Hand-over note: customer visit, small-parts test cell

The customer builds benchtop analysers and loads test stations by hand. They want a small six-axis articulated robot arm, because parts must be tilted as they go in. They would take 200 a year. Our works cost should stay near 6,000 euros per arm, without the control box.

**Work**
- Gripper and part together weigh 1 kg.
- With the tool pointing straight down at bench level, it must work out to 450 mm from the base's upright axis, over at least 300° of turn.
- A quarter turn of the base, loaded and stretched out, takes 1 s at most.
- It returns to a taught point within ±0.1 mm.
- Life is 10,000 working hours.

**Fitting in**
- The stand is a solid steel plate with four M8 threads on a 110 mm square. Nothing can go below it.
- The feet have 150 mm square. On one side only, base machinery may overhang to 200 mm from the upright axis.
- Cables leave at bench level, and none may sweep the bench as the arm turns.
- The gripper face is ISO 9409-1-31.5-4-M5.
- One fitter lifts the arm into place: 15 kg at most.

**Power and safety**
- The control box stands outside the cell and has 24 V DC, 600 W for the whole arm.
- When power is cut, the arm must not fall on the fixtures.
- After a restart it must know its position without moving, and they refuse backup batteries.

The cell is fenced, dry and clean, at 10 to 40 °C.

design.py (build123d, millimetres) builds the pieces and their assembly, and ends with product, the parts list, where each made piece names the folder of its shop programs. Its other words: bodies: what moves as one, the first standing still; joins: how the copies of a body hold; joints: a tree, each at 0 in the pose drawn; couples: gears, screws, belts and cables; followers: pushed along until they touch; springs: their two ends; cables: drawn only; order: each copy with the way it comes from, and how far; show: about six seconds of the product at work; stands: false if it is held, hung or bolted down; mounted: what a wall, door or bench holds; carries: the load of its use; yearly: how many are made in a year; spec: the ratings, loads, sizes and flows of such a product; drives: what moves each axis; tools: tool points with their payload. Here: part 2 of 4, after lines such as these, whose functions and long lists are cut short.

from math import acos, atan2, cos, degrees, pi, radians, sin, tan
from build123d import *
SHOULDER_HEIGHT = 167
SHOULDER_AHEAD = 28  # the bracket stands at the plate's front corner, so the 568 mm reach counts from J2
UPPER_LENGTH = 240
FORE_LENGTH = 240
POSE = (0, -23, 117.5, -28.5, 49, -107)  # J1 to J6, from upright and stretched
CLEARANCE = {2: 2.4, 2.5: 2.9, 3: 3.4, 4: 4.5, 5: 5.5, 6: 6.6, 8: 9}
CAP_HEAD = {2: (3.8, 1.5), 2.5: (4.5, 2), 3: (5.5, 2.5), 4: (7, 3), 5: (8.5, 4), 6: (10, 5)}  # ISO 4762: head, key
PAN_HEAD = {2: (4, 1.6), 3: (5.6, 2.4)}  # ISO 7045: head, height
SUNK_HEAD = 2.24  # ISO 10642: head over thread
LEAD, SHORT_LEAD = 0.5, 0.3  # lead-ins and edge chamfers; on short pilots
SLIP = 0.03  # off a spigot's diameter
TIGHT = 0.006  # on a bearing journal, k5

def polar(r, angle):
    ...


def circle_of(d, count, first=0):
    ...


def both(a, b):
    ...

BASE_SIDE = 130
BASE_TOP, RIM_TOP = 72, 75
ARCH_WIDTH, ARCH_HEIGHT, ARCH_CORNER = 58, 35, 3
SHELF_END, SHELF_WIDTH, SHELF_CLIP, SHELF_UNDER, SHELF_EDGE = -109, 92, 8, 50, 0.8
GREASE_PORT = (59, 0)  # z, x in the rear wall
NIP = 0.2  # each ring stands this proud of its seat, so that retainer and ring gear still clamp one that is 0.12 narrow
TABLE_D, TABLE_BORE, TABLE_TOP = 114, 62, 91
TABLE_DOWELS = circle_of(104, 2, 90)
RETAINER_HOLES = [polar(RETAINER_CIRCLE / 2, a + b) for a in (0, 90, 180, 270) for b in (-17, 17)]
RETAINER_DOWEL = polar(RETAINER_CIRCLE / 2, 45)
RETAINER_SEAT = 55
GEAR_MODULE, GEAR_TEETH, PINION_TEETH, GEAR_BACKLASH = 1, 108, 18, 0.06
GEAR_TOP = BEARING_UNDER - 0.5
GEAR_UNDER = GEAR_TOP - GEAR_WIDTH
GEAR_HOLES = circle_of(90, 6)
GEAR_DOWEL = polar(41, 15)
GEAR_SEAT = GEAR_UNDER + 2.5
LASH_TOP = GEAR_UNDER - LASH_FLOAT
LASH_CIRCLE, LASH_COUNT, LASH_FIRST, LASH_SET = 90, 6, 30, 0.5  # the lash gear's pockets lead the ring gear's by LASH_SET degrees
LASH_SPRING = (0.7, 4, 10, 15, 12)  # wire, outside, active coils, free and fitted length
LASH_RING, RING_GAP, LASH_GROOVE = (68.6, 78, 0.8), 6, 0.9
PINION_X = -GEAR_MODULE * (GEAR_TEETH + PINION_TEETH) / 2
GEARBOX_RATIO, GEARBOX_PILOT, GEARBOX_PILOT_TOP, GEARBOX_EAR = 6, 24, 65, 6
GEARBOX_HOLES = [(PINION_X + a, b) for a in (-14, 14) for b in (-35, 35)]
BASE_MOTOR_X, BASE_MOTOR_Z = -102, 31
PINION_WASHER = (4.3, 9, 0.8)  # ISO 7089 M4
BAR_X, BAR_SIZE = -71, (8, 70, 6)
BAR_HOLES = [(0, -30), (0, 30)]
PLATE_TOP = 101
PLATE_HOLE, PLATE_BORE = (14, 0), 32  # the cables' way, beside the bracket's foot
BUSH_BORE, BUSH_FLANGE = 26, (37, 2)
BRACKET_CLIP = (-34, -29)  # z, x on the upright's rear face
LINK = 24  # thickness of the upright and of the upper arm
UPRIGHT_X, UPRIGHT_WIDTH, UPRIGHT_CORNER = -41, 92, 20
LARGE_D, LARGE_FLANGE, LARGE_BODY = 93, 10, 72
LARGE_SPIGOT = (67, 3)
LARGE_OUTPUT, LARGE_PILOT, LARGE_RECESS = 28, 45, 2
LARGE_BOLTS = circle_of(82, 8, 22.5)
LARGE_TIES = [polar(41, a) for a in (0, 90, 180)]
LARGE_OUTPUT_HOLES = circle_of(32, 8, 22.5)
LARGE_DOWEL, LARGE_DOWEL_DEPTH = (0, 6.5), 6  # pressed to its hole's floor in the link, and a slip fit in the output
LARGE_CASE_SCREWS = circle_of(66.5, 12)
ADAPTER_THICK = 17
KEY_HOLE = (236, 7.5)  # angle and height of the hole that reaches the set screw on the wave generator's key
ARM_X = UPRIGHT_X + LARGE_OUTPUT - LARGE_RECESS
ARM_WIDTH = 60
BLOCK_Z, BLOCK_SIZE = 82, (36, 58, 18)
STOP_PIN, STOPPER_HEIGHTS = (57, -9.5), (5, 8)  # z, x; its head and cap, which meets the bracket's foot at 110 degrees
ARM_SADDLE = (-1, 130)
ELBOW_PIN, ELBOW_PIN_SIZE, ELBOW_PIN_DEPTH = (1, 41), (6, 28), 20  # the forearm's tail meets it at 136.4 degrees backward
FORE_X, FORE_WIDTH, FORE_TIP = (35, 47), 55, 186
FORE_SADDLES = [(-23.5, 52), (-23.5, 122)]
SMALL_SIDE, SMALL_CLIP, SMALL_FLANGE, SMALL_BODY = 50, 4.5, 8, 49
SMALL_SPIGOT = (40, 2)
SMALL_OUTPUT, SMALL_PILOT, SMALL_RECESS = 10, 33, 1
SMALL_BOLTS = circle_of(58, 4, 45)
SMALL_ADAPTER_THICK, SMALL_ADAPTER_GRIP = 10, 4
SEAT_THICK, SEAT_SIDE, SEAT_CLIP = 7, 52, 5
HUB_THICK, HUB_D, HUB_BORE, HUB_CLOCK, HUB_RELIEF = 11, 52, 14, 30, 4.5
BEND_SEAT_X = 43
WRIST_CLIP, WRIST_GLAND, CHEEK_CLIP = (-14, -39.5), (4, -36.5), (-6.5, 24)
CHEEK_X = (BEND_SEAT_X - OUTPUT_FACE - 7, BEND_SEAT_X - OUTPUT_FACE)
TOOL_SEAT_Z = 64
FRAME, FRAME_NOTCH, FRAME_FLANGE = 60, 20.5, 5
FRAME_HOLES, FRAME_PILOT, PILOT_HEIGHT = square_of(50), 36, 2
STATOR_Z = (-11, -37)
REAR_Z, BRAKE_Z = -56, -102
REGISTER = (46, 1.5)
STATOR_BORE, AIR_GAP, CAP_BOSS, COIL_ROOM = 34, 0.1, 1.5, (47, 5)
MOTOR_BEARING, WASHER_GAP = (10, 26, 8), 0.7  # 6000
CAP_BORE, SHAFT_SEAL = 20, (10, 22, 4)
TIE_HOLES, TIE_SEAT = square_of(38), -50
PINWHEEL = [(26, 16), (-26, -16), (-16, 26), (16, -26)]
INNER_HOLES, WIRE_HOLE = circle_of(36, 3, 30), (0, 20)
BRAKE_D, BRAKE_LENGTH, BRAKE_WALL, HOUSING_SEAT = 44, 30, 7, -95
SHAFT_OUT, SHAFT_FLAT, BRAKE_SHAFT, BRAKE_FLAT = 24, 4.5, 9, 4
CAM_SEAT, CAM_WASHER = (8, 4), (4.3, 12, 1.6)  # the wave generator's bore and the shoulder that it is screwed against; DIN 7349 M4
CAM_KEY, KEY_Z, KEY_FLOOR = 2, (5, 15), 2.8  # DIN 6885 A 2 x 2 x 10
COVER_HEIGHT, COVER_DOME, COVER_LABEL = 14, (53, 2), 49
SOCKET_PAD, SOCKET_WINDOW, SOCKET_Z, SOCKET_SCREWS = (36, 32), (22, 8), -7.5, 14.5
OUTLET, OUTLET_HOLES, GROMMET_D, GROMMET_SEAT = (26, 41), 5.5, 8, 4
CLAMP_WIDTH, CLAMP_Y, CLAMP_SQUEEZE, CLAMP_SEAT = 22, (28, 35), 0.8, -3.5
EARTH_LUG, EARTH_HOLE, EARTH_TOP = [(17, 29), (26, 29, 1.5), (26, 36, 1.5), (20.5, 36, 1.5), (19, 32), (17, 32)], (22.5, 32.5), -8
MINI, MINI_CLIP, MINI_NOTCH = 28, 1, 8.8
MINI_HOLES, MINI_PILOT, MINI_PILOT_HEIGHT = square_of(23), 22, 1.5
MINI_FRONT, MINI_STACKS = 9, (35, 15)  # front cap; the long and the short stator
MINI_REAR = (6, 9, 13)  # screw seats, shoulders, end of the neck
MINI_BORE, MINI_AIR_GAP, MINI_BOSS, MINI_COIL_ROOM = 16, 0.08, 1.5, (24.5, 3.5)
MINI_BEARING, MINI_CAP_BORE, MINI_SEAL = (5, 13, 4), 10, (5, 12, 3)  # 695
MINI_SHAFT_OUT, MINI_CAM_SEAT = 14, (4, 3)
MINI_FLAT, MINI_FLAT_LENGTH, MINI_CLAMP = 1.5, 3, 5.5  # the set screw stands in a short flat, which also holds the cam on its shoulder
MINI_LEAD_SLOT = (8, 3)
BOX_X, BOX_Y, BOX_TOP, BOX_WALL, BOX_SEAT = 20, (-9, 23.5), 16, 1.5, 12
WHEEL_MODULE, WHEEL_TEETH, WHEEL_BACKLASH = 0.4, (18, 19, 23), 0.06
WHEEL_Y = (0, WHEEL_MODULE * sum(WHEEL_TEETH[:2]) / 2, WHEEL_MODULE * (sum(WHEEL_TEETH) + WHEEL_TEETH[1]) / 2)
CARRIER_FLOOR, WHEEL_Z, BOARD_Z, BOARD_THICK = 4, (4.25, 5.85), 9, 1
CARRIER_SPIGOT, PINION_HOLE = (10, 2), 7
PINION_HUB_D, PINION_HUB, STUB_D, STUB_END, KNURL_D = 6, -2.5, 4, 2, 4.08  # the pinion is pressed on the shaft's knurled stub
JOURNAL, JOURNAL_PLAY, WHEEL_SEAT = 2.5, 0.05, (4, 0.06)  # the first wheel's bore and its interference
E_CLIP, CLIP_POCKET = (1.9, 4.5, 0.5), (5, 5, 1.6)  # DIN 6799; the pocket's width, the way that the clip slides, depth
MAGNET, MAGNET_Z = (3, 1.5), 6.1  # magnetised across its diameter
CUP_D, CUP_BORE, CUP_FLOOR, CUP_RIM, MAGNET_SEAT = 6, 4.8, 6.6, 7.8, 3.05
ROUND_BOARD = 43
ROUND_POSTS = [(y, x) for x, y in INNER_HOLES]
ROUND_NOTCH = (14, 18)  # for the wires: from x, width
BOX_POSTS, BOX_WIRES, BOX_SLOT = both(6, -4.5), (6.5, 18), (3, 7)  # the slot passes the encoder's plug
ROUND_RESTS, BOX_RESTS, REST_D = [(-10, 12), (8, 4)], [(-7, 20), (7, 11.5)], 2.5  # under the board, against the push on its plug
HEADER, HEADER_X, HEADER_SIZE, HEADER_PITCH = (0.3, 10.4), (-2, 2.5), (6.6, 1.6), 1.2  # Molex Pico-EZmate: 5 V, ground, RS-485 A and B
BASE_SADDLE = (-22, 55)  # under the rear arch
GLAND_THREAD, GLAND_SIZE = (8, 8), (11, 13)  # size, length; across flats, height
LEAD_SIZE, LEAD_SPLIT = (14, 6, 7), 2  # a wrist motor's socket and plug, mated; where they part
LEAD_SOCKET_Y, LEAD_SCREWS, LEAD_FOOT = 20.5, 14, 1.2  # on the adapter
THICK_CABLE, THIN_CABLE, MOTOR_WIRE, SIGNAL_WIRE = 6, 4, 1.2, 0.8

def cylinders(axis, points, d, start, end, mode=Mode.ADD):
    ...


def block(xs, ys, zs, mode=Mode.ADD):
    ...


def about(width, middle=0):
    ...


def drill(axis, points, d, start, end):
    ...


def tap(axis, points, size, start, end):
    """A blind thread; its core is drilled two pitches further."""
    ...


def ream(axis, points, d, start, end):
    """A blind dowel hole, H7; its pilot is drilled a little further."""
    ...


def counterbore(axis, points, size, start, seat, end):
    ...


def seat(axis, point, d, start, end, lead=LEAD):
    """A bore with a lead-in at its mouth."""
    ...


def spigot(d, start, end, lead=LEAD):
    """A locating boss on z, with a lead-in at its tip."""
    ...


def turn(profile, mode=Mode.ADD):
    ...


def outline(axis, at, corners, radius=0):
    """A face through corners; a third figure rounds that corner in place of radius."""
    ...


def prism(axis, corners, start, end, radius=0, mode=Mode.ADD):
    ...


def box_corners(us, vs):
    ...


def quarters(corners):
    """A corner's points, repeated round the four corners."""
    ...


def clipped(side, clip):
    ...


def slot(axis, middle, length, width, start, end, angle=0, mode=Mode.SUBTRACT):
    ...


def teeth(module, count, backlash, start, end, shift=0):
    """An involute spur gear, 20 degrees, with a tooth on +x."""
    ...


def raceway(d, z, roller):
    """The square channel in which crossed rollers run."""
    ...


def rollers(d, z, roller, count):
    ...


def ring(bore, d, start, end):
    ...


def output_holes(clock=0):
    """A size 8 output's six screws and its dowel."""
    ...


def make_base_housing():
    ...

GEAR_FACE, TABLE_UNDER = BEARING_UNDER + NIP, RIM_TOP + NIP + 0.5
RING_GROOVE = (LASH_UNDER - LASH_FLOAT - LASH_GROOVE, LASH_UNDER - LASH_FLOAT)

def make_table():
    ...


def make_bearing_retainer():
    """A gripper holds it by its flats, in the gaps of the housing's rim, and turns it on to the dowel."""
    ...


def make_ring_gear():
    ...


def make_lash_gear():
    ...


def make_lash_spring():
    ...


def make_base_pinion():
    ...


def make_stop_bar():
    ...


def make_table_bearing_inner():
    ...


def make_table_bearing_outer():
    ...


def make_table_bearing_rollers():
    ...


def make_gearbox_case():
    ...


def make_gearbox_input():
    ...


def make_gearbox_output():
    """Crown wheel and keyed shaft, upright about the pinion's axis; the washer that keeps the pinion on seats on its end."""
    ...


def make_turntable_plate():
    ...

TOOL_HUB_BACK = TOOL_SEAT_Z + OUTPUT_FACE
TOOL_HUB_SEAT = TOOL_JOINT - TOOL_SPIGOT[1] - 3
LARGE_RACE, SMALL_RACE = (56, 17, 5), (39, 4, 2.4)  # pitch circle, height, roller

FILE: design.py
LARGE_CUP, SMALL_CUP = (51, 13), (20.4, 2)  # diameter, floor
CAM_END = SHAFT_OUT + 1  # from the motor's flange: the washer bears on the cam alone


def flexspline(d, floor, rim, band, wall):
    with BuildPart() as cup:
        turn([(d - 2 * wall, rim), (d + 0.8, rim), (d + 0.8, rim + band), (d, rim + band + 0.5), (d, floor - 0.5, wall), (0.65 * d, floor - 0.5),
              (0.65 * d, floor), (0.3 * d, floor), (0.3 * d, floor - 2),
              (0.65 * d, floor - 2), (0.65 * d, floor - 0.5 - wall), (d - 2 * wall, floor - 0.5 - wall, wall / 2)])
    return cup.part


def wave_generator(d, start, end, bore, hub, hub_end, screw, screw_z):
    """An oval cam in its thin ball bearing, on a hub with a set screw; hub_end stands on the shaft's shoulder."""
    ball = 0.08 * d
    with BuildPart() as cam:
        turn([(d - ball / 2, start), (d, start), (d, end, 0.3), (d - ball / 2, end)])
        with BuildSketch(Plane.XY.offset(start)):
            Ellipse(d / 2 - ball, d / 2 - 1.1 * ball)
        extrude(amount=end - start)
        with Locations((0, 0, (start + end) / 2)), PolarLocations(d / 2 - 0.67 * ball, 17):
            Sphere(0.55 * ball)
        cylinders("Z", [(0, 0)], hub, hub_end, start)
        seat("Z", (0, 0), bore, hub_end, end, bore / 40)
        drill("X", [(0, screw_z)], screw, 0, hub / 2)
    return cam.part


def make_large_reducer_case():
    pitch, _, _ = LARGE_RACE
    body, spline = LARGE_BODY - SLIP, LARGE_SPIGOT[0] - 3
    with BuildPart() as case:
        turn([(spline, -LARGE_FLANGE), (LARGE_D, -LARGE_FLANGE, 0.3), (LARGE_D, 0, 0.3), (body, 0), (body, LINK - 0.5, LEAD), (pitch + 6, LINK - 0.5),
              (pitch + 6, LINK - 3), (pitch + 0.1, LINK - 3), (pitch + 0.1, 0), (spline, 0)])
        raceway(*LARGE_RACE)
        drill("Z", LARGE_BOLTS, CLEARANCE[5], -LARGE_FLANGE, 0)
        drill("Z", LARGE_TIES, 5, -LARGE_FLANGE, 0)
        head, key = CAP_HEAD[2.5]  # the unit's own screws
        cylinders("Z", LARGE_CASE_SCREWS, head, LINK - 0.5, LINK + 1.5)
        with BuildSketch(Plane.XY.offset(LINK + 1.5)) as sockets:
            with Locations(*LARGE_CASE_SCREWS):
                RegularPolygon(key / 2, 6, major_radius=False)
        extrude(sockets.sketch, -1.3, mode=Mode.SUBTRACT)
    return case.part


def make_large_circular_spline():
    d, height = LARGE_SPIGOT
    with BuildPart() as spline:
        turn([(LARGE_CUP[0] + 1, -LARGE_FLANGE - height), (d - SLIP, -LARGE_FLANGE - height, LEAD), (d - SLIP, -LARGE_FLANGE), (d - 3, -LARGE_FLANGE),
              (d - 3, 0), (LARGE_CUP[0] + 1, 0)])
    return spline.part


def make_large_reducer_output():
    with BuildPart() as output:
        turn([(0, LARGE_CUP[1]), (LARGE_RACE[0] - 0.1, LARGE_CUP[1]), (LARGE_RACE[0] - 0.1, LINK), (LARGE_PILOT - SLIP, LINK),
              (LARGE_PILOT - SLIP, LARGE_OUTPUT, LEAD), (0, LARGE_OUTPUT)])
        raceway(*LARGE_RACE)
        drill("Z", LARGE_OUTPUT_HOLES, 6, LARGE_OUTPUT, LARGE_OUTPUT - 11)
        drill("Z", [LARGE_DOWEL], 4, LARGE_OUTPUT, LARGE_OUTPUT - 5)
    return output.part


def make_large_flexspline():
    return flexspline(*LARGE_CUP, -LARGE_FLANGE, 9, 0.5)


def make_large_rollers():
    return rollers(*LARGE_RACE, 28)


def make_large_lip_seal():
    d = LARGE_RACE[0]
    with BuildPart() as seal:
        turn([(d + 6, LINK - 3), (d + 6, LINK - 0.5), (d + 1, LINK - 0.5), (d - 0.1, LINK - 2), (d - 0.1, LINK - 2.6), (d + 2.4, LINK - 1.4),
              (d + 4.4, LINK - 1.4), (d + 4.4, LINK - 3)])
    return seal.part


def make_large_wave_generator():
    flange = -LARGE_FLANGE - ADAPTER_THICK
    bore, shoulder = CAM_SEAT
    with BuildPart() as cam:
        add(wave_generator(LARGE_CUP[0] - 1.1, 0.5 - LARGE_FLANGE, flange + CAM_END, bore, 20, flange + shoulder, 4, flange + KEY_HOLE[1]))
        block((0, KEY_FLOOR + CAM_KEY + 0.2), about(CAM_KEY), (flange, 0), Mode.SUBTRACT)
    return cam.part


def make_small_reducer_case():
    pitch, _, _ = SMALL_RACE
    with BuildPart() as case:
        prism("Z", clipped(SMALL_SIDE, SMALL_CLIP), -SMALL_FLANGE, 0)
        spigot(SMALL_SPIGOT[0], -SMALL_FLANGE, -SMALL_FLANGE - SMALL_SPIGOT[1])
        spigot(SMALL_BODY, 0, SEAT_THICK - 0.5)
        drill("Z", [(0, 0)], pitch + 0.1, SEAT_THICK, SMALL_CUP[1] - 0.5)
        drill("Z", [(0, 0)], SMALL_CUP[0] + 8, -SMALL_FLANGE - SMALL_SPIGOT[1], SEAT_THICK)
        raceway(*SMALL_RACE)
        drill("Z", SMALL_BOLTS, CLEARANCE[3], -SMALL_FLANGE, 0)
    return case.part


def make_small_circular_spline():
    return ring(SMALL_CUP[0] + 1, SMALL_CUP[0] + 8, -SMALL_FLANGE - SMALL_SPIGOT[1], -3)


def make_small_reducer_output():
    screws, dowel = output_holes()
    with BuildPart() as output:
        turn([(0, SMALL_CUP[1]), (SMALL_RACE[0] - 0.1, SMALL_CUP[1]), (SMALL_RACE[0] - 0.1, SEAT_THICK), (SMALL_PILOT - SLIP, SEAT_THICK),
              (SMALL_PILOT - SLIP, SMALL_OUTPUT, 0.3), (8, SMALL_OUTPUT, LEAD), (8, SEAT_THICK - 1), (0, SEAT_THICK - 1)])
        raceway(*SMALL_RACE)
        drill("Z", screws, 3, SMALL_OUTPUT, SMALL_OUTPUT - 6.5)
        drill("Z", [dowel], 2, SMALL_OUTPUT, SMALL_OUTPUT - 3)
    return output.part


def make_small_flexspline():
    return flexspline(*SMALL_CUP, -SMALL_FLANGE, 4.5, 0.3)


def make_small_rollers():
    return rollers(*SMALL_RACE, 32)


def make_small_wave_generator():
    flange = -SMALL_FLANGE - SMALL_ADAPTER_THICK
    bore, shoulder = MINI_CAM_SEAT
    return wave_generator(SMALL_CUP[0] - 0.7, 0.5 - SMALL_FLANGE, flange + MINI_SHAFT_OUT, bore, 11, flange + shoulder, 2.5, flange + MINI_CLAMP)


# ================================================================ steppers: what both sizes share
def stator(corners, start, end, bore, room, holes, screw):
    """Eight-pole lamination stack; the poles' fine teeth are left off"""
    with BuildSketch(Plane.XY.offset(start)) as slots:
        Circle(room / 2 - 0.2)
        Circle(0.54 * bore, mode=Mode.SUBTRACT)
        with PolarLocations(0, 4, angular_range=180):
            Rectangle(2 * room, 0.18 * bore, mode=Mode.SUBTRACT)
        with PolarLocations(0, 4, 22.5, 180):
            Rectangle(1.2 * bore, 0.06 * bore)
        Circle(bore / 2)
    with BuildPart() as stack:
        prism("Z", corners, start, end)
        extrude(slots.sketch, end - start, (0, 0, 1), mode=Mode.SUBTRACT)
        drill("Z", holes, CLEARANCE[screw], start, end)
    return stack.part


def winding(start, end, bore, room):
    """Eight coils, linked at the rear."""
    inner, outer, pole, build = 0.56 * bore, 0.46 * room, 0.18 * bore, 0.1 * bore
    with BuildPart() as coils:
        for i in range(8):
            with Locations(Rot(0, 0, 45 * i)):
                block((inner, outer), about(pole + 2 * build), (start + build, end - build))
                block((inner, outer), about(pole), (start, end), Mode.SUBTRACT)
        turn(box_corners((2 * inner + 1, 2 * outer - 1), (end - build / 2, end - 0.9 * build)))
    return coils.part


def rotor(start, end, d, bore, stacks):
    """Pairs of 50-tooth cups, half a tooth apart, with a magnet between them."""
    gap = d / 20
    cup = (start - end - (2 * stacks - 1) * gap) / (2 * stacks)
    with BuildPart() as cups:
        cylinders("Z", [(0, 0)], 0.85 * d, start, end)
        for i in range(2 * stacks):
            corners = [polar(r * d, 7.2 * (tooth + part + i / 2)) for tooth in range(50) for r, part in ((0.475, 0), (0.5, 0.3), (0.5, 0.7))]
            prism("Z", corners, start - i * (cup + gap), start - i * (cup + gap) - cup)
        drill("Z", [(0, 0)], bore, start, end)
    return cups.part


def shaft_profile(nose, out, journal, front, collar, rear, rear_seat, tail, face):
    """Nose and its shoulder, seal land and front journal, rotor seat and its collar, rear journal, tail, and the knurled stub for the encoder's pinion."""
    d, shoulder = nose[0] - 0.02, nose[1]
    land, body, hub, end = journal + TIGHT, journal * 1.2 - SLIP, face - PINION_HUB, face - STUB_END
    lead_in = [(journal - 0.3, shoulder), (land, shoulder - 0.6)] if shoulder else [(land, shoulder)]
    return [(0, out), (d, out, LEAD), (d, shoulder), *lead_in, (land, front), (body, front), (body, collar), (journal * 1.4, collar), (journal * 1.4, rear),
            (land, rear), (land, rear_seat), (tail, rear_seat - 0.5), (tail, hub), (KNURL_D, hub), (KNURL_D, end, SHORT_LEAD), (0, end)]


def bearing_pocket(face, way, boss, bore, room, bearing, inset, through, end):
    """An end cap's inside: the boss that enters the stator, the room for the coils, and the bearing's seat."""
    drill("Z", [(0, 0)], room[0], face, face + way * room[1])
    spigot(bore, face + way * room[1], face - way * boss, SHORT_LEAD)
    seat("Z", (0, 0), bearing[1], face - way * boss, face + way * (bearing[2] + inset))
    drill("Z", [(0, 0)], through, face, end)


# ================================================================ 60 mm stepper
FRAME_OUTLINE = quarters([(FRAME / 2, FRAME_NOTCH, 2), (FRAME_NOTCH, FRAME_NOTCH, 5.2), (FRAME_NOTCH, FRAME / 2, 2)])
REAR_FACE, BRAKE_FACE = REAR_Z - REGISTER[1], BRAKE_Z - REGISTER[1]
BRAKE_HUB = (REAR_FACE - 17, REAR_FACE - BRAKE_LENGTH)
BRAKE_FLAT_END = BRAKE_HUB[0] + 1  # the disc floats on the shaft's flat
BRAKE_SEAT = REAR_FACE - 19  # the magnet's pole face, under the screws' heads
ROTOR_Z = (STATOR_Z[0] - CAP_BOSS - 1, STATOR_Z[1] + CAP_BOSS + 1)
CAP_STEP = REAR_FACE + 5  # the rear cap's bore narrows here to the encoder's pilot


def make_large_front_cap():
    with BuildPart() as cap:
        prism("Z", box_corners(about(FRAME), about(FRAME)), 0, -FRAME_FLANGE, 4)
        prism("Z", FRAME_OUTLINE, -FRAME_FLANGE, STATOR_Z[0])
        spigot(FRAME_PILOT, 0, PILOT_HEIGHT)
        bearing_pocket(STATOR_Z[0], 1, CAP_BOSS, STATOR_BORE, COIL_ROOM, MOTOR_BEARING, 0, CAP_BORE, PILOT_HEIGHT)
        seat("Z", (0, 0), SHAFT_SEAL[1], PILOT_HEIGHT, PILOT_HEIGHT - SHAFT_SEAL[2])
        drill("Z", FRAME_HOLES, CLEARANCE[4], 0, -FRAME_FLANGE)
        tap("Z", TIE_HOLES, 3, STATOR_Z[0], STATOR_Z[0] + 8)
    return cap.part


def make_large_rear_cap():
    with BuildPart() as cap:
        prism("Z", FRAME_OUTLINE, STATOR_Z[1], REAR_Z)
        spigot(REGISTER[0], REAR_Z, REAR_FACE)
        bearing_pocket(STATOR_Z[1], -1, CAP_BOSS, STATOR_BORE, COIL_ROOM, MOTOR_BEARING, WASHER_GAP, CAP_BORE, CAP_STEP)
        seat("Z", (0, 0), CARRIER_SPIGOT[0], REAR_FACE, CAP_STEP, SHORT_LEAD)
        counterbore("Z", TIE_HOLES, 3, REAR_Z, TIE_SEAT, STATOR_Z[1])
        tap("Z", PINWHEEL, 3, REAR_Z, REAR_Z + 8)
        tap("Z", INNER_HOLES, 3, REAR_FACE, REAR_FACE + 7)
        drill("Z", [WIRE_HOLE], 4, REAR_FACE, STATOR_Z[1])
    return cap.part


def make_brake_housing():
    with BuildPart() as housing:
        prism("Z", FRAME_OUTLINE, REAR_Z, BRAKE_Z)
        spigot(REGISTER[0], BRAKE_Z, BRAKE_FACE)
        seat("Z", (0, 0), REGISTER[0], REAR_Z, BRAKE_FACE + BRAKE_WALL)
        seat("Z", (0, 0), CARRIER_SPIGOT[0], BRAKE_FACE, REAR_Z, SHORT_LEAD)
        counterbore("Z", PINWHEEL[2:], 3, BRAKE_Z, HOUSING_SEAT, REAR_Z)
        tap("Z", PINWHEEL[:2], 3, BRAKE_Z, BRAKE_Z + 8)
        drill("Z", INNER_HOLES, 3, BRAKE_FACE, BRAKE_FACE + BRAKE_WALL)
        drill("Z", [WIRE_HOLE], 4, BRAKE_FACE, BRAKE_FACE + BRAKE_WALL)
    return housing.part


def large_cover(pad, screws):
    """An encoder cover, from its rim toward -z, with a pad on +y."""
    d, rise = COVER_DOME
    top = -COVER_HEIGHT - rise
    with BuildPart() as cover:
        prism("Z", FRAME_OUTLINE, 0, -COVER_HEIGHT)
        prism("Z", [(-pad[0] / 2, 0), (pad[0] / 2, 0), (pad[0] / 2, pad[1], 1.5), (-pad[0] / 2, pad[1], 1.5)], 0, -COVER_HEIGHT)
        turn([(0, -COVER_HEIGHT), (d, -COVER_HEIGHT), (d, top, 1), (COVER_LABEL, top), (COVER_LABEL, top + 0.3), (0, top + 0.3)])
        seat("Z", (0, 0), REGISTER[0], 0, -COVER_HEIGHT)
        counterbore("Z", screws, 3, top, -COVER_HEIGHT, 0)
    return cover.part


def make_socket_cover():
    """Its window is open to the rim, so that the cover goes on and off over the wired socket."""
    width, height = SOCKET_WINDOW
    with BuildPart() as cover:
        add(large_cover(SOCKET_PAD, PINWHEEL[:2]))
        prism("Z", EARTH_LUG, 0, EARTH_TOP)
        drill("Z", [EARTH_HOLE], 3, 0, EARTH_TOP)
        block(about(width), (0, SOCKET_PAD[1]), (0, SOCKET_Z - height / 2), Mode.SUBTRACT)
        tap("Y", [(SOCKET_Z, x) for x in (-SOCKET_SCREWS, SOCKET_SCREWS)], 2.5, SOCKET_PAD[1], SOCKET_PAD[1] - 5.5)
    return cover.part


OUTLETS = [(SOCKET_Z, x) for x in (-OUTLET_HOLES, OUTLET_HOLES)]
CLAMP_SCREW = (0, sum(CLAMP_Y) / 2)


def make_cable_cover():
    with BuildPart() as cover:
        add(large_cover(OUTLET, PINWHEEL))
        prism("Z", box_corners(about(CLAMP_WIDTH + 0.2), (0, CLAMP_Y[1] + 0.1)), 0, SOCKET_Z, 2, Mode.SUBTRACT)
        drill("Y", OUTLETS, THICK_CABLE, 0, OUTLET[1])
        drill("Y", OUTLETS, GROMMET_D, OUTLET[1] - GROMMET_SEAT, OUTLET[1])
        tap("Z", [CLAMP_SCREW], 2.5, SOCKET_Z, SOCKET_Z - 4.8)
    return cover.part


def make_cord_clamp():
    """Screwed down on the cover's floor, it squeezes the jackets of the base motor's two leads"""
    with BuildPart() as clamp:
        prism("Z", box_corners(about(CLAMP_WIDTH), CLAMP_Y), 0, SOCKET_Z, 2)
        drill("Y", [(z - CLAMP_SQUEEZE, x) for z, x in OUTLETS], THICK_CABLE, *CLAMP_Y)
        counterbore("Z", [CLAMP_SCREW], 2.5, 0, CLAMP_SEAT, SOCKET_Z)
    return clamp.part


def large_shaft_profile(face):
    nose = CAM_SEAT if face == BRAKE_FACE else (MOTOR_BEARING[0], 0)
    return shaft_profile(nose, SHAFT_OUT, MOTOR_BEARING[0], STATOR_Z[0], ROTOR_Z[1], STATOR_Z[1], STATOR_Z[1] - MOTOR_BEARING[2], BRAKE_SHAFT - SLIP, face)


def make_base_motor_shaft():
    with BuildPart() as shaft:
        turn(large_shaft_profile(REAR_FACE))
        block((SHAFT_FLAT, FRAME), about(FRAME), (PILOT_HEIGHT + 2, SHAFT_OUT), Mode.SUBTRACT)
    return shaft.part


def key_shape(mode):
    slot("X", (0, sum(KEY_Z) / 2), KEY_Z[1] - KEY_Z[0], CAM_KEY, KEY_FLOOR, KEY_FLOOR + CAM_KEY, 90, mode)


def make_braked_motor_shaft():
    with BuildPart() as shaft:
        turn(large_shaft_profile(BRAKE_FACE))
        key_shape(Mode.SUBTRACT)
        tap("Z", [(0, 0)], 4, SHAFT_OUT, SHAFT_OUT - 7.5)
        block((BRAKE_FLAT, FRAME), about(FRAME), (BRAKE_FLAT_END, BRAKE_FACE), Mode.SUBTRACT)
    return shaft.part


def make_cam_key():
    with BuildPart() as key:
        key_shape(Mode.ADD)
    return key.part


def make_large_stator():
    return stator(FRAME_OUTLINE, *STATOR_Z, STATOR_BORE, COIL_ROOM[0], TIE_HOLES, 3)


def make_large_winding():
    return winding(*STATOR_Z, STATOR_BORE, COIL_ROOM[0])


def make_large_rotor():
    return rotor(*ROTOR_Z, STATOR_BORE - 2 * AIR_GAP, MOTOR_BEARING[0] * 1.2, 1)


def make_brake_body():
    """Magnet with its coil and springs, armature and end plate; spring-applied."""
    disc, end = BRAKE_HUB[0] - 6, BRAKE_HUB[1]
    with BuildPart() as body:
        turn([(14, REAR_FACE), (BRAKE_D, REAR_FACE, LEAD), (BRAKE_D, BRAKE_SEAT), (BRAKE_D - 1, BRAKE_SEAT), (BRAKE_D - 1, disc), (14, disc)])
        cylinders("Z", circle_of(36, 3), 5, disc, disc - 4)
        turn(box_corners((14, BRAKE_D), (disc - 4, end)))
        counterbore("Z", INNER_HOLES, 3, end, BRAKE_SEAT, REAR_FACE)
        block(about(5), (WIRE_HOLE[1] - 2.5, BRAKE_D), (REAR_FACE, end), Mode.SUBTRACT)
    return body.part

def make_brake_disc():
    disc, end = BRAKE_HUB[0] - 6, BRAKE_HUB[1]
    with BuildPart() as hub:
        turn([(BRAKE_SHAFT, BRAKE_HUB[0]), (13.4, BRAKE_HUB[0]), (13.4, disc - 0.25), (29, disc - 0.25), (29, disc - 3.75), (13.4, disc - 3.75), (13.4, end),
              (BRAKE_SHAFT, end)])
        block((BRAKE_FLAT + 0.02, BRAKE_SHAFT / 2 + 0.5), about(5), BRAKE_HUB)
    return hub.part


# ================================================================ 28 mm stepper
MINI_OUTLINE = clipped(MINI, MINI_CLIP)
MINI_INSET = 1  # the bearings lie this far inside the caps' faces
MINI_ROTOR_INSET = MINI_BOSS + 0.5


def mini_face(stack):
    return -MINI_FRONT - stack - MINI_REAR[2]


def make_small_front_cap():
    with BuildPart() as cap:
        prism("Z", MINI_OUTLINE, 0, -MINI_FRONT)
        spigot(MINI_PILOT, 0, MINI_PILOT_HEIGHT, SHORT_LEAD)
        bearing_pocket(-MINI_FRONT, 1, MINI_BOSS, MINI_BORE, MINI_COIL_ROOM, MINI_BEARING, MINI_INSET, MINI_CAP_BORE, MINI_PILOT_HEIGHT)
        seat("Z", (0, 0), MINI_SEAL[1], MINI_PILOT_HEIGHT, MINI_PILOT_HEIGHT - MINI_SEAL[2], SHORT_LEAD)
        drill("Z", MINI_HOLES, 2.5, 0, -MINI_FRONT)
    return cap.part


def make_small_rear_cap():
    """From the stator's rear face."""
    seats, shoulders, neck = MINI_REAR
    cross = quarters([(MINI / 2, MINI_NOTCH), (MINI_NOTCH, MINI_NOTCH, 2.5), (MINI_NOTCH, MINI / 2)])
    with BuildPart() as cap:
        prism("Z", MINI_OUTLINE, 0, -seats)
        prism("Z", cross, -seats, -shoulders)
        block(about(2 * MINI_NOTCH), about(MINI), (-shoulders, -neck))
        bearing_pocket(0, -1, MINI_BOSS, MINI_BORE, MINI_COIL_ROOM, MINI_BEARING, MINI_INSET + WASHER_GAP, CARRIER_SPIGOT[0], -neck)
        seat("Z", (0, 0), CARRIER_SPIGOT[0], -neck, -shoulders, SHORT_LEAD)
        block(about(MINI_LEAD_SLOT[0]), (MINI_BORE / 2 + 2, MINI), (0, -MINI_LEAD_SLOT[1]), Mode.SUBTRACT)
        drill("Z", MINI_HOLES, CLEARANCE[2.5], 0, -seats)
        tap("Z", BOX_POSTS, 2, -neck, 4.7 - neck)
    return cap.part


def small_shaft_profile(stack):
    collar, rear = MINI_ROTOR_INSET - MINI_FRONT - stack, -MINI_FRONT - stack - MINI_INSET
    return shaft_profile(MINI_CAM_SEAT, MINI_SHAFT_OUT, MINI_BEARING[0], MINI_INSET - MINI_FRONT, collar, rear, rear - MINI_BEARING[2], MINI_BEARING[0] - 0.2,
                         mini_face(stack))


def small_shaft(stack):
    with BuildPart() as shaft:
        turn(small_shaft_profile(stack))
        block((MINI_FLAT, MINI), about(MINI), about(MINI_FLAT_LENGTH, MINI_CLAMP), Mode.SUBTRACT)
    return shaft.part


def make_roll_motor_shaft():
    return small_shaft(MINI_STACKS[0])


def make_wrist_motor_shaft():
    return small_shaft(MINI_STACKS[1])


def make_small_stator(stack):
    return stator(MINI_OUTLINE, -MINI_FRONT, -MINI_FRONT - stack, MINI_BORE, MINI_COIL_ROOM[0], MINI_HOLES, 2.5)


def make_small_winding(stack):
    return winding(-MINI_FRONT, -MINI_FRONT - stack, MINI_BORE, MINI_COIL_ROOM[0])


def make_small_rotor(stack):
    span = -MINI_FRONT - MINI_ROTOR_INSET, MINI_ROTOR_INSET - MINI_FRONT - stack
    return rotor(*span, MINI_BORE - 2 * MINI_AIR_GAP, MINI_BEARING[0] * 1.2, round(stack / MINI_STACKS[1]))


# ================================================================ absolute encoders: three magnets count the turns
CUP = [(CUP_D, WHEEL_Z[1]), (CUP_D, CUP_RIM), (0, CUP_RIM)]
THRUST_FACE = CARRIER_FLOOR + JOURNAL_PLAY
CLIP_GROOVE = (CLIP_POCKET[2] - JOURNAL_PLAY - E_CLIP[2] - 0.05, CLIP_POCKET[2] - JOURNAL_PLAY)


def magnet_cup():
    drill("Z", [(0, 0)], CUP_BORE, CUP_RIM, CUP_FLOOR)
    drill("Z", [(0, 0)], MAGNET_SEAT, CUP_FLOOR, MAGNET_Z)


def make_encoder_pinion():
    with BuildPart() as pinion:
        turn([(0, PINION_HUB), (PINION_HUB_D, PINION_HUB, SHORT_LEAD), (PINION_HUB_D, WHEEL_Z[0]), *CUP[1:]])
        teeth(WHEEL_MODULE, WHEEL_TEETH[0], WHEEL_BACKLASH, *WHEEL_Z)
        ream("Z", [(0, 0)], STUB_D, PINION_HUB, STUB_END + 0.5)
        magnet_cup()
    return pinion.part


def spindle_profile(seat_d):
    """A steel journal that runs in the acetal carrier, its thrust face, and the cup."""
    journal = JOURNAL - JOURNAL_PLAY
    return [(0, 0.1), (journal, 0.1, 0.1), (journal, THRUST_FACE), (seat_d, THRUST_FACE, 0.1), (seat_d, WHEEL_Z[1]), *CUP]


def spindle(seat_d):
    turn(spindle_profile(seat_d))
    turn(box_corners((E_CLIP[0], JOURNAL), CLIP_GROOVE), Mode.SUBTRACT)
    magnet_cup()


def make_wheel_spindle():
    with BuildPart() as axle:
        spindle(sum(WHEEL_SEAT))
    return axle.part


def make_first_wheel():
    """Acetal, between the two steel gears."""
    with BuildPart() as wheel:
        teeth(WHEEL_MODULE, WHEEL_TEETH[1], WHEEL_BACKLASH, *WHEEL_Z)
        drill("Z", [(0, 0)], WHEEL_SEAT[0], *WHEEL_Z)
    return wheel.part


def make_second_wheel():
    with BuildPart() as wheel:
        spindle(WHEEL_SEAT[0])
        teeth(WHEEL_MODULE, WHEEL_TEETH[2], WHEEL_BACKLASH, *WHEEL_Z)
    return wheel.part


def carrier_fits(posts, screw):
    """A spigot that centres the carrier on the shaft, the wheels' bearings, and the pockets for their clips."""
    d, length = CARRIER_SPIGOT
    width, slide, depth = CLIP_POCKET
    spigot(d, 0, -length, SHORT_LEAD)
    drill("Z", posts, screw + 0.1, 0, BOARD_Z)
    drill("Z", [(0, 0)], PINION_HOLE, -length, CARRIER_FLOOR)
    for y in WHEEL_Y[1:]:
        drill("Z", [(0, y)], JOURNAL, 0, CARRIER_FLOOR)
        slot("Z", (-slide / 2, y), width + slide, width, -length, depth)


def round_wire_notch():
    start, width = ROUND_NOTCH
    prism("Z", box_corners((start, ROUND_BOARD), about(width)), 0, BOARD_Z + BOARD_THICK, 2, Mode.SUBTRACT)


def make_round_carrier():
    with BuildPart() as carrier:
        cylinders("Z", [(0, 0)], ROUND_BOARD, 0, CARRIER_FLOOR)
        cylinders("Z", ROUND_POSTS, 6, CARRIER_FLOOR, BOARD_Z)
        cylinders("Z", ROUND_RESTS, REST_D, CARRIER_FLOOR, BOARD_Z)
        carrier_fits(ROUND_POSTS, 3)
        round_wire_notch()
    return carrier.part


def make_round_board():
    with BuildPart() as board:
        cylinders("Z", [(0, 0)], ROUND_BOARD + 1, 0, BOARD_THICK)
        drill("Z", ROUND_POSTS, 3.2, 0, BOARD_THICK)
        round_wire_notch()
    return board.part


def box_outline(inset=0):
    return box_corners(about(BOX_X - 2 * inset), (BOX_Y[0] + inset, BOX_Y[1] - inset))


def make_box_carrier():
    with BuildPart() as carrier:
        prism("Z", box_outline(), 0, CARRIER_FLOOR, 2)
        cylinders("Z", BOX_POSTS, 4.4, CARRIER_FLOOR, BOARD_Z)
        cylinders("Z", BOX_RESTS, REST_D, CARRIER_FLOOR, BOARD_Z)
        carrier_fits(BOX_POSTS, 2)
        slot("Z", BOX_WIRES, BOX_SLOT[1], BOX_SLOT[0], 0, CARRIER_FLOOR, 90)
    return carrier.part


def box_board_outline():
    (left, front), _, (right, back), _ = box_outline(BOX_WALL + 0.3)
    x, y = BOX_WIRES[0] - 2.5, BOX_WIRES[1] - 0.5
    return [(left, front), (right, front), (right, y), (x, y), (x, back), (left, back)]


def make_box_board():
    with BuildPart() as board:
        prism("Z", box_board_outline(), 0, BOARD_THICK, 1)
        drill("Z", BOX_POSTS, 2.2, 0, BOARD_THICK)
    return board.part


def make_box_cover():
    with BuildPart() as cover:
        prism("Z", box_outline(), CARRIER_FLOOR, BOX_TOP, 2)
        fillet(cover.edges().group_by(Axis.Z)[-1], 0.8)
        prism("Z", box_outline(BOX_WALL), CARRIER_FLOOR, BOX_TOP - BOX_WALL, 0.5, Mode.SUBTRACT)
        cylinders("Z", BOX_POSTS, 5.4, BOARD_Z + BOARD_THICK, BOX_SEAT - 1.5)
        cylinders("Z", BOX_POSTS, 6.8, BOX_SEAT - 1.5, BOX_TOP - BOX_WALL)
        counterbore("Z", BOX_POSTS, 2, BOX_TOP, BOX_SEAT, BOARD_Z)
    return cover.part


# ================================================================ standard and bought parts
def shank(size, length):
    turn([(0, 0), (size, 0), (size, -length, 0.12 * size), (0, -length)])


def hexagon(across_flats):
    return circle_of(across_flats / cos(radians(30)), 6)


def make_cap_screw(size, length):
    head, key = CAP_HEAD[size]
    with BuildPart() as screw:
        shank(size, length)
        turn([(0, 0), (head, 0), (head, size, 0.08 * size), (0, size)])
        prism("Z", hexagon(key), size, 0.45 * size, mode=Mode.SUBTRACT)
    return screw.part


def make_pan_screw(size, length):
    head, height = PAN_HEAD[size]
    with BuildPart() as screw:
        cylinders("Z", [(0, 0)], head, 0, height)
        fillet(screw.edges().group_by(Axis.Z)[-1], height / 2)
        shank(size, length)
        for spans in ((size, 0.2 * size), (0.2 * size, size)):
            block(*map(about, spans), (0.4 * height, height), Mode.SUBTRACT)
    return screw.part


def make_button_screw(size, length):
    """ISO 7380"""
    with BuildPart() as screw:
        with BuildSketch(Plane.XZ) as head:
            with BuildLine():
                Polyline((0.39 * size, 0.55 * size), (0, 0.55 * size), (0, 0), (0.95 * size, 0), (0.95 * size, 0.08 * size))
                RadiusArc((0.39 * size, 0.55 * size), (0.95 * size, 0.08 * size), 0.8 * size)
            make_face()
        revolve(head.sketch, Axis.Z)
        shank(size, length)
        prism("Z", hexagon(0.625 * size), size, 0.2 * size, mode=Mode.SUBTRACT)
    return screw.part


def make_sunk_screw(size, length):
    with BuildPart() as screw:
        shank(size, length)
        turn([(0, 0), (SUNK_HEAD * size, 0), (0, -SUNK_HEAD * size / 2)])
        prism("Z", hexagon(0.6 * size), 0, -0.45 * size, mode=Mode.SUBTRACT)
    return screw.part


def make_set_screw(size, length):
    with BuildPart() as screw:
        shank(size, length)
        prism("Z", hexagon(size / 2), 0, -0.45 * size, mode=Mode.SUBTRACT)
    return screw.part


def make_nut(size, height):
    with BuildPart() as nut:
        prism("Z", hexagon(1.6 * size), 0, height)
        drill("Z", [(0, 0)], size, 0, height)
    return nut.part


def make_washer(bore, d, thickness):
    return ring(bore, d, 0, thickness)


def make_pin(d, length):
    with BuildPart() as pin:
        turn([(0, 0), (d, 0, 0.1 * min(d, length)), (d, length, 0.1 * min(d, length)), (0, length)])
    return pin.part


def make_retaining_ring(bore, d, thickness):
    with BuildPart() as clip:
        turn(box_corners((bore, d), (0, thickness)))
        block((0, d), about(RING_GAP), (0, thickness), Mode.SUBTRACT)
    return clip.part


def make_e_clip(groove, d, thickness):
    """Its mouth is toward +x."""
    with BuildPart() as clip:
        turn(box_corners((groove, d), (0, thickness)))
        prism("Z", [(0, -0.4 * groove), (d / 2, -0.5 * groove), (d / 2, 0.5 * groove), (0, 0.4 * groove)], 0, thickness, mode=Mode.SUBTRACT)
    return clip.part


def make_shaft_seal(bore, d, width):
    """Its lip faces the reducer's grease, toward +z."""
    wall = (d - bore) / 6
    with BuildPart() as seal:
        turn([(d + 0.1, 0, SHORT_LEAD), (d + 0.1, width), (d - 2 * wall, width), (d - 2 * wall, width / 3), (bore + 2 * wall, width / 3),
              (bore + 1.4 * wall, 0.8 * width), (bore, 0.7 * width), (bore + 0.6 * wall, 0)])
    return seal.part


def make_inner_ring(bore, d, width):
    with BuildPart() as race:
        turn(box_corners((bore, bore + 0.32 * (d - bore)), (0, width)))
        with Locations((0, 0, width / 2)):
            Torus((bore + d) / 4, 0.15 * (d - bore) + 0.03, mode=Mode.SUBTRACT)
    return race.part


def make_outer_ring(bore, d, width):
    """With its two seals; the row of balls is drawn as one ring"""
    lip, land = bore + 0.32 * (d - bore) + 0.4, d - 0.32 * (d - bore)
    with BuildPart() as race:
        turn([(lip, 0), (d, 0, 0.3), (d, width, 0.3), (lip, width), (lip, 0.9 * width), (land, 0.9 * width), (land, 0.1 * width), (lip, 0.1 * width)])
        with Locations((0, 0, width / 2)):
            Torus((bore + d) / 4, 0.15 * (d - bore))
    return race.part


def make_wave_washer(d):
    """Drawn flat, at its fitted height"""
    return ring(0.8 * d, d - 0.3, 0, WASHER_GAP)


def make_o_ring(bore, cord):
    with BuildPart() as seal:
        Torus((bore + cord) / 2, cord / 2)
    return seal.part


def make_stopper_bolt():
    with BuildPart() as bolt:
        shank(5, 7)
        turn([(0, 0), (8.5, 0), (8.5, STOPPER_HEIGHTS[0], 0.3), (0, STOPPER_HEIGHTS[0])])
    return bolt.part


def make_stopper_cap():
    under, top = STOPPER_HEIGHTS
    with BuildPart() as cap:
        turn([(0, under), (8.5, under), (8.5, top, 0.8), (0, top)])
    return cap.part


SOCKET_FLANGE, SOCKET_BODY, INNER_PLUG = 2, 4, (17, 5, 5)  # thickness; length inside the cover; width, height, length


def inner_plug_outline(grip=0):
    (low, left), _, (high, right), _ = box_corners(about(INNER_PLUG[1] + grip, SOCKET_Z), about(INNER_PLUG[0] + grip))
    return [(low, left), (high, left), (high, right - 1.5), (high - 1.5, right), (low, right)]


def make_motor_socket():
    """A feed-through, in its cover's frame; one bevelled corner keys each plug. Countersunk screws leave room for a driver on the drive bolts."""
    width, height = SOCKET_WINDOW
    face, front = SOCKET_PAD[1], SOCKET_PAD[1] + SOCKET_FLANGE
    with BuildPart() as socket:
        block(about(width - 0.4), (face - SOCKET_BODY, face), (0, SOCKET_Z - height / 2 + 0.2))
        prism("Y", box_corners((0.5 - COVER_HEIGHT, 0), about(SOCKET_PAD[0])), face, front, 2)
        prism("Y", socket_nose(0), front, face + 5.5)
        prism("Y", inner_plug_outline(), face - SOCKET_BODY, face - 1, mode=Mode.SUBTRACT)
        for x in (-SOCKET_SCREWS, SOCKET_SCREWS):
            seat("Y", (SOCKET_Z, x), CLEARANCE[2.5], front, face, (SUNK_HEAD * 2.5 - CLEARANCE[2.5]) / 2)
    return socket.part


def make_inner_plug():
    """Takes the crimp contacts of winding, brake and encoder, once their wires are threaded."""
    end = SOCKET_PAD[1] - 1
    with BuildPart() as plug:
        prism("Y", inner_plug_outline(), end - INNER_PLUG[2], end)
        prism("Y", inner_plug_outline(1), end - INNER_PLUG[2], SOCKET_PAD[1] - SOCKET_BODY)
    return plug.part


def socket_nose(play):
    (low, left), _, (high, right), _ = box_corners(about(SOCKET_WINDOW[1] - 1 + play, SOCKET_Z), about(SOCKET_WINDOW[0] - 2 + play))
    return [(low, left), (high, left), (high, right - 2), (high - 2, right), (low, right)]


def make_motor_plug():
    face = SOCKET_PAD[1] + 3.5
    with BuildPart() as plug:
        prism("Y", box_corners((SOCKET_Z - 4.5, SOCKET_Z + 12), about(SOCKET_WINDOW[0] + 1)), face, face + 7, 2.5)
        prism("Y", socket_nose(0), face, face + 2, mode=Mode.SUBTRACT)
    return plug.part


def make_grommet():
    with BuildPart() as grommet:
        turn([(THICK_CABLE, -GROMMET_SEAT), (GROMMET_D + 0.3, -GROMMET_SEAT, LEAD), (GROMMET_D + 0.3, 0), (GROMMET_D + 2, 0), (GROMMET_D + 1, 2),
              (THICK_CABLE, 2)])
    return grommet.part


def make_panel_grommet(wall):
    """Its groove takes the floor of the forearm's pocket."""
    with BuildPart() as grommet:
        turn([(THIN_CABLE, 1.5), (GROMMET_D + 2, 1.5, LEAD), (GROMMET_D + 2, 0), (GROMMET_D, 0), (GROMMET_D, -wall), (GROMMET_D + 2, -wall),
              (GROMMET_D - 1, -wall - 1.5), (THIN_CABLE, -wall - 1.5)])
    return grommet.part


def make_cable_bush():
    """Lines the plate's hole, with both mouths rounded."""
    flange, height = BUSH_FLANGE
    under = TABLE_TOP - PLATE_TOP
    with BuildPart() as bush:
        revolve(outline("Y", 0, [(height, BUSH_BORE / 2, 2.5), (height, flange / 2, 1), (0, flange / 2), (0, PLATE_BORE / 2), (under, PLATE_BORE / 2),
                                 (under, PLATE_BORE / 2 + 0.4), (under - 2, PLATE_BORE / 2 - 0.5), (under - 2, BUSH_BORE / 2, 2)]), Axis.Z)
    return bush.part


def make_cable_gland():
    size, length = GLAND_THREAD
    flats, height = GLAND_SIZE
    with BuildPart() as gland:
        shank(size, length)
        prism("Z", hexagon(flats), 0, 3)
        turn([(0, 0), (flats - 1, 0), (flats - 1, height, 2), (0, height)])
        prism("Z", hexagon(flats), 5, 9)
        drill("Z", [(0, 0)], THIN_CABLE, -length, height)
    return gland.part


def header_key(mode, rise=0):
    """One bevelled corner keys the plug."""
    back, front, half = HEADER_X[0] + 0.7, HEADER_X[1], HEADER_SIZE[0] / 2 - 0.6
    prism("Z", [(back + 0.8, -half), (front, -half), (front, half), (back, half), (back, 0.8 - half)], 0.3, HEADER_SIZE[1] + rise, mode=mode)


def make_encoder_socket():
    with BuildPart() as socket:
        block(HEADER_X, about(HEADER_SIZE[0]), (0, HEADER_SIZE[1]))
        header_key(Mode.SUBTRACT)
    return socket.part


def make_encoder_plug():
    with BuildPart() as plug:
        header_key(Mode.ADD, 0.05)
    return plug.part


def make_lead_block():
    """The small motor's terminal block: its tongue closes the rear cap's lead slot."""
    width, depth = MINI_LEAD_SLOT
    with BuildPart() as terminal:
        block(about(width), (MINI / 2 - 1.5, MINI / 2), (0, -depth))
        prism("X", box_corners((MINI / 2, MINI / 2 + 4.5), (-8, 3)), -6, 4, 0.8)
    return terminal.part


def lead_nose(play, mode):
    """One bevelled corner keys the plug."""
    (left, low), _, (right, high), _ = box_corners(about(LEAD_SIZE[1] - 2 + play), about(LEAD_SIZE[2] - 3 + play, LEAD_SIZE[2] / 2 + 0.5))
    prism("X", [(left, low), (right, low), (right, high - 1), (right - 1, high), (left, high)], LEAD_SPLIT - 3, LEAD_SPLIT, mode=mode)


def make_lead_socket():
    length, width, height = LEAD_SIZE
    with BuildPart() as socket:
        prism("X", box_corners(about(width), (0, height)), -length / 2, LEAD_SPLIT, 0.5)
        slot("Z", (0, 0), 2 * LEAD_SCREWS + 5, 5, 0, LEAD_FOOT, mode=Mode.ADD)
        drill("Z", both(LEAD_SCREWS, 0), CLEARANCE[2], 0, LEAD_FOOT)
        lead_nose(0, Mode.SUBTRACT)
    return socket.part


def make_lead_plug():
    length, width, height = LEAD_SIZE
    with BuildPart() as plug:
        prism("X", box_corners(about(width - 1), (LEAD_FOOT + 0.3, height)), LEAD_SPLIT, length / 2, 1)
        lead_nose(0, Mode.ADD)
    return plug.part


def make_inline_plug(length, width, height):
    with BuildPart() as plug:
        prism("Z", box_corners(about(length), about(width)), 0, height, 1)
        block(about(length / 4), about(width / 2), (height, height + 1))
    return plug.part


def make_cable_saddle(width, height, length, screw):
    with BuildPart() as saddle:
        prism("Y", box_corners((-height - 1.2, height + 1.2), about(width + 2.4, screw)), *about(length), 3)
        prism("Y", box_corners((-height, height), about(width, screw)), *about(length), 2, Mode.SUBTRACT)
        block((-length, 2 * screw), about(length), (-2 * height, 0), Mode.SUBTRACT)
        block((-length / 2, screw - width / 2), about(length), (0, 1.5))
        drill("Z", [(0, 0)], CLEARANCE[3], 0, 1.5)
    return saddle.part


# ================================================================ where everything stands
WORLD = Pos()
TO_X, FLIP = Rot(0, 90, 0), Rot(180, 0, 0)
TURRET = Rot(0, 0, POSE[0])
SHOULDER = TURRET * Pos(0, -SHOULDER_AHEAD, SHOULDER_HEIGHT)
UPPER = SHOULDER * Rot(POSE[1], 0, 0)
ELBOW = UPPER * Pos(0, 0, UPPER_LENGTH)
FORE = ELBOW * Rot(POSE[2], 0, 0)
ROLL = FORE * Pos(0, 0, FORE_LENGTH) * Rot(0, 0, POSE[3])
BEND = ROLL * Rot(POSE[4], 0, 0)
TOOL = BEND * Rot(0, 0, POSE[5])

LARGE_DRIVES = [SHOULDER * Pos(UPRIGHT_X, 0, 0) * TO_X, ELBOW * Pos(ARM_X, 0, 0) * TO_X]
LARGE_OUTPUTS = [drive * Rot(0, 0, angle) for drive, angle in zip(LARGE_DRIVES, POSE[1:3])]
SMALL_DRIVES = [FORE * Pos(0, 0, FORE_TIP - SEAT_THICK), ROLL * Location(Plane((BEND_SEAT_X, 0, 0), (0, 1, 0), (-1, 0, 0))),
                BEND * Pos(0, 0, TOOL_SEAT_Z) * Rot(0, 0, 90)]
SMALL_OUTPUTS = [drive * Rot(0, 0, angle) for drive, angle in zip(SMALL_DRIVES, (POSE[3] + HUB_CLOCK, -POSE[4], POSE[5] - 90))]

BASE_MOTOR = Pos(BASE_MOTOR_X, 0, BASE_MOTOR_Z) * TO_X
BRAKED_MOTORS = [drive * Pos(0, 0, -LARGE_FLANGE - ADAPTER_THICK) for drive in LARGE_DRIVES]
LARGE_MOTORS = [BASE_MOTOR, *BRAKED_MOTORS]
SMALL_MOTORS = [drive * Pos(0, 0, -SMALL_FLANGE - SMALL_ADAPTER_THICK) for drive in SMALL_DRIVES]
STACKS = [MINI_STACKS[0], MINI_STACKS[1], MINI_STACKS[1]]
SMALL_REARS = [motor * Pos(0, 0, -MINI_FRONT - stack) for motor, stack in zip(SMALL_MOTORS, STACKS)]
KEY_TURN = Rot(0, 0, KEY_HOLE[0])
BASE_SHAFT = BASE_MOTOR * Rot(0, 0, 90)  # its flat and set screw face the rear
COVERS = [motor * Pos(0, 0, z) for motor, z in zip(LARGE_MOTORS, (REAR_Z, BRAKE_Z, BRAKE_Z))]
ROUND_ENCODERS = [cover * Pos(0, 0, -REGISTER[1]) * Rot(0, 0, -90) * Rot(0, 180, 0) for cover in COVERS]
BOX_ENCODERS = [rear * Pos(0, 0, -MINI_REAR[2]) * Rot(0, 180, 0) for rear in SMALL_REARS]
ENCODERS = ROUND_ENCODERS + BOX_ENCODERS
SOCKETS = [cover * Rot(-90, 0, 0) for cover in COVERS]  # z out of the pad, y toward the rear

LASH_TURN = degrees(2 * GEAR_BACKLASH / (GEAR_MODULE * GEAR_TEETH / 2))  # the pinion touches the ring gear's one flank and the lash gear's other
PINION = Pos(PINION_X, 0, 0) * Rot(0, 0, 180 / PINION_TEETH + LASH_TURN / 2 * GEAR_TEETH / PINION_TEETH)
LASH_SPRINGS = [TURRET * Rot(0, 0, LASH_FIRST + (LASH_SET - LASH_TURN) / 2 + 360 * i / LASH_COUNT)
                * Pos(LASH_CIRCLE / 2, -LASH_SPRING[4] / 2, (GEAR_UNDER + LASH_TOP) / 2) * Rot(-90, 0, 0) for i in range(LASH_COUNT)]
GREASE_PLUG = Pos(GREASE_PORT[1], BASE_SIDE / 2 - 1.5, GREASE_PORT[0]) * Rot(-90, 0, 0)
BUSH = TURRET * Pos(*PLATE_HOLE, PLATE_TOP)
BAR = Pos(BAR_X, 0, BASE_TOP)
STOP_BLOCK = UPPER * Pos(ARM_X + LINK, 0, BLOCK_Z)
STOPPER = UPPER * Pos(STOP_PIN[1], -ARM_WIDTH / 2, STOP_PIN[0]) * Rot(90, 0, 0)
SADDLES = [UPPER * Pos(ARM_X + LINK, *ARM_SADDLE) * TO_X * Rot(0, 0, 90), *(FORE * Pos(FORE_X[1], *at) * TO_X * Rot(0, 0, 90) for at in FORE_SADDLES),
           Pos(*BASE_SADDLE, ARCH_HEIGHT) * FLIP]
CLIPS = [SHOULDER * Pos(BRACKET_CLIP[1], UPRIGHT_WIDTH / 2, BRACKET_CLIP[0]) * Rot(-90, 0, 0) * Rot(0, 0, -90),
         ROLL * Pos(BEND_SEAT_X, *WRIST_CLIP) * TO_X, BEND * Location(Plane((CHEEK_X[0], *CHEEK_CLIP), (0, 1, 0), (-1, 0, 0)))]
GLAND = ROLL * Pos(BEND_SEAT_X, *WRIST_GLAND) * TO_X
LEAD_PLUGS = [motor * Pos(0, LEAD_SOCKET_Y, 0) * FLIP * Rot(0, 0, angle) for motor, angle in zip(SMALL_MOTORS, (0, 180, 180))]
FLOOR_LANES = (-27, -16, -5, 6, 17)
FLOOR_PLUGS = [Pos(x, 130, 0) * Rot(0, 0, 90) for x in FLOOR_LANES]  # to the controller
BASE_LEAD_PLUGS = [Pos(BASE_MOTOR_X + REAR_Z + SOCKET_Z + x, 230, 0) * Rot(0, 0, 90) for x in (-7, 7)]


def places(frames, points, z, turned=WORLD):
    return [frame * Pos(x, y, z) * turned for frame in frames for x, y in points]


def on_side(frame, points, x):
    return [frame * Pos(x, y, z) * TO_X for y, z in points]


if __name__ == "__main__":
    CENTRE = [(0, 0)]
    m2x16, m25x8, m25x25, m25x45 = (make_cap_screw(*size) for size in ((2, 16), (2.5, 8), (2.5, 25), (2.5, 45)))
    m3 = {length: make_cap_screw(3, length) for length in (6, 8, 12, 20, 25, 45)}
    m4 = {length: make_cap_screw(4, length) for length in (8, 10, 12, 16, 25)}
    m5 = {length: make_cap_screw(5, length) for length in (8, 12, 16, 25, 40)}
    m6x25, pan_m3 = make_cap_screw(6, 25), make_pan_screw(3, 20)
    set_m4, set_m25 = make_set_screw(4, 5), make_set_screw(2.5, 3)
    pin = {size: make_pin(*size) for size in ((2, 5), (3, 8), (4, 10), (4, 12), (5, 10), ELBOW_PIN_SIZE, MAGNET)}

    def copies(piece, frames):
        return [frame * piece for frame in frames]

    large_bearings = [motor * Pos(0, 0, z) for motor in LARGE_MOTORS for z in (STATOR_Z[0], STATOR_Z[1] - MOTOR_BEARING[2])]
    small_bearings = [at for motor, rear in zip(SMALL_MOTORS, SMALL_REARS)
                      for at in (motor * Pos(0, 0, MINI_INSET - MINI_FRONT), rear * Pos(0, 0, -MINI_INSET - MINI_BEARING[2]))]
    output_screws, output_dowel = output_holes()
    grips = (HUB_THICK - SMALL_RECESS - 3, CHEEK_X[1] - CHEEK_X[0] - SMALL_RECESS - 3, TOOL_HUB_SEAT - TOOL_HUB_BACK - SMALL_RECESS)
    hub_screws = [places([output], output_screws, SMALL_OUTPUT + grip) for output, grip in zip(SMALL_OUTPUTS, grips)]
    cams = places(BRAKED_MOTORS, CENTRE, 0, KEY_TURN)
    headers = places(ENCODERS, [HEADER], BOARD_Z + BOARD_THICK)
    wheels = [[encoder * Pos(0, y, 0) * Rot(0, 0, 90) for encoder in ENCODERS] for y in WHEEL_Y]

    assembly = Compound(children=[
        WORLD * make_base_housing(),  # Base housing-1
        TURRET * make_table(),  # Table-1
        Pos(0, 0, NIP) * make_bearing_retainer(),  # Bearing retainer-1
        WORLD * make_table_bearing_outer(),  # Table bearing outer ring-1
        WORLD * make_table_bearing_rollers(),  # Table bearing rollers-1
        TURRET * make_table_bearing_inner(),  # Table bearing inner ring-1
        TURRET * make_ring_gear(),  # Ring gear-1
        TURRET * Rot(0, 0, -LASH_TURN) * make_lash_gear(),  # Lash gear-1
        *copies(make_lash_spring(), LASH_SPRINGS),  # Lash spring
        TURRET * Pos(0, 0, RING_GROOVE[0]) * make_retaining_ring(*LASH_RING),  # Lash ring-1
        PINION * make_base_pinion(),  # Base pinion-1
        BASE_MOTOR * make_gearbox_case(),  # Gearbox case-1
        BASE_SHAFT * make_gearbox_input(),  # Gearbox input-1
        PINION * make_gearbox_output(),  # Gearbox output-1
        PINION * Pos(0, 0, GEAR_TOP) * make_washer(*PINION_WASHER),  # Pinion washer-1
        PINION * Pos(0, 0, GEAR_TOP + PINION_WASHER[2]) * make_button_screw(4, 10),  # Pinion screw-1
        BAR * make_stop_bar(),  # Stop bar-1
        BAR * Pos(0, 0, BAR_SIZE[2]) * make_nut(5, 2.7),  # Stop nut-1
        BAR * Pos(0, 0, BAR_SIZE[2] + 2.7) * m5[8],  # Stop screw-1
        *copies(m3[8], places([BAR], BAR_HOLES, BAR_SIZE[2] - 3)),  # Bar screw
        *copies(m3[20], places([WORLD], RETAINER_HOLES, RETAINER_SEAT, FLIP)),  # Retainer screw
        Pos(*RETAINER_DOWEL, BASE_TOP - 5.5) * pin[3, 8],  # Retainer dowel-1
        *copies(make_button_screw(4, 12), places([TURRET], GEAR_HOLES, GEAR_SEAT, FLIP)),  # Gear screw
        TURRET * Pos(*GEAR_DOWEL, GEAR_FACE - 6) * pin[4, 12],  # Gear dowel-1

        *copies(m5[16], places([WORLD], GEARBOX_HOLES, SHELF_UNDER - GEARBOX_EAR, FLIP)),  # Gearbox screw

        TURRET * make_turntable_plate(),  # Turntable plate-1
        BUSH * make_cable_bush(),  # Cable bush-1
        *copies(pin[5, 10], places([TURRET], TABLE_DOWELS, TABLE_TOP - 6)),  # Table dowel
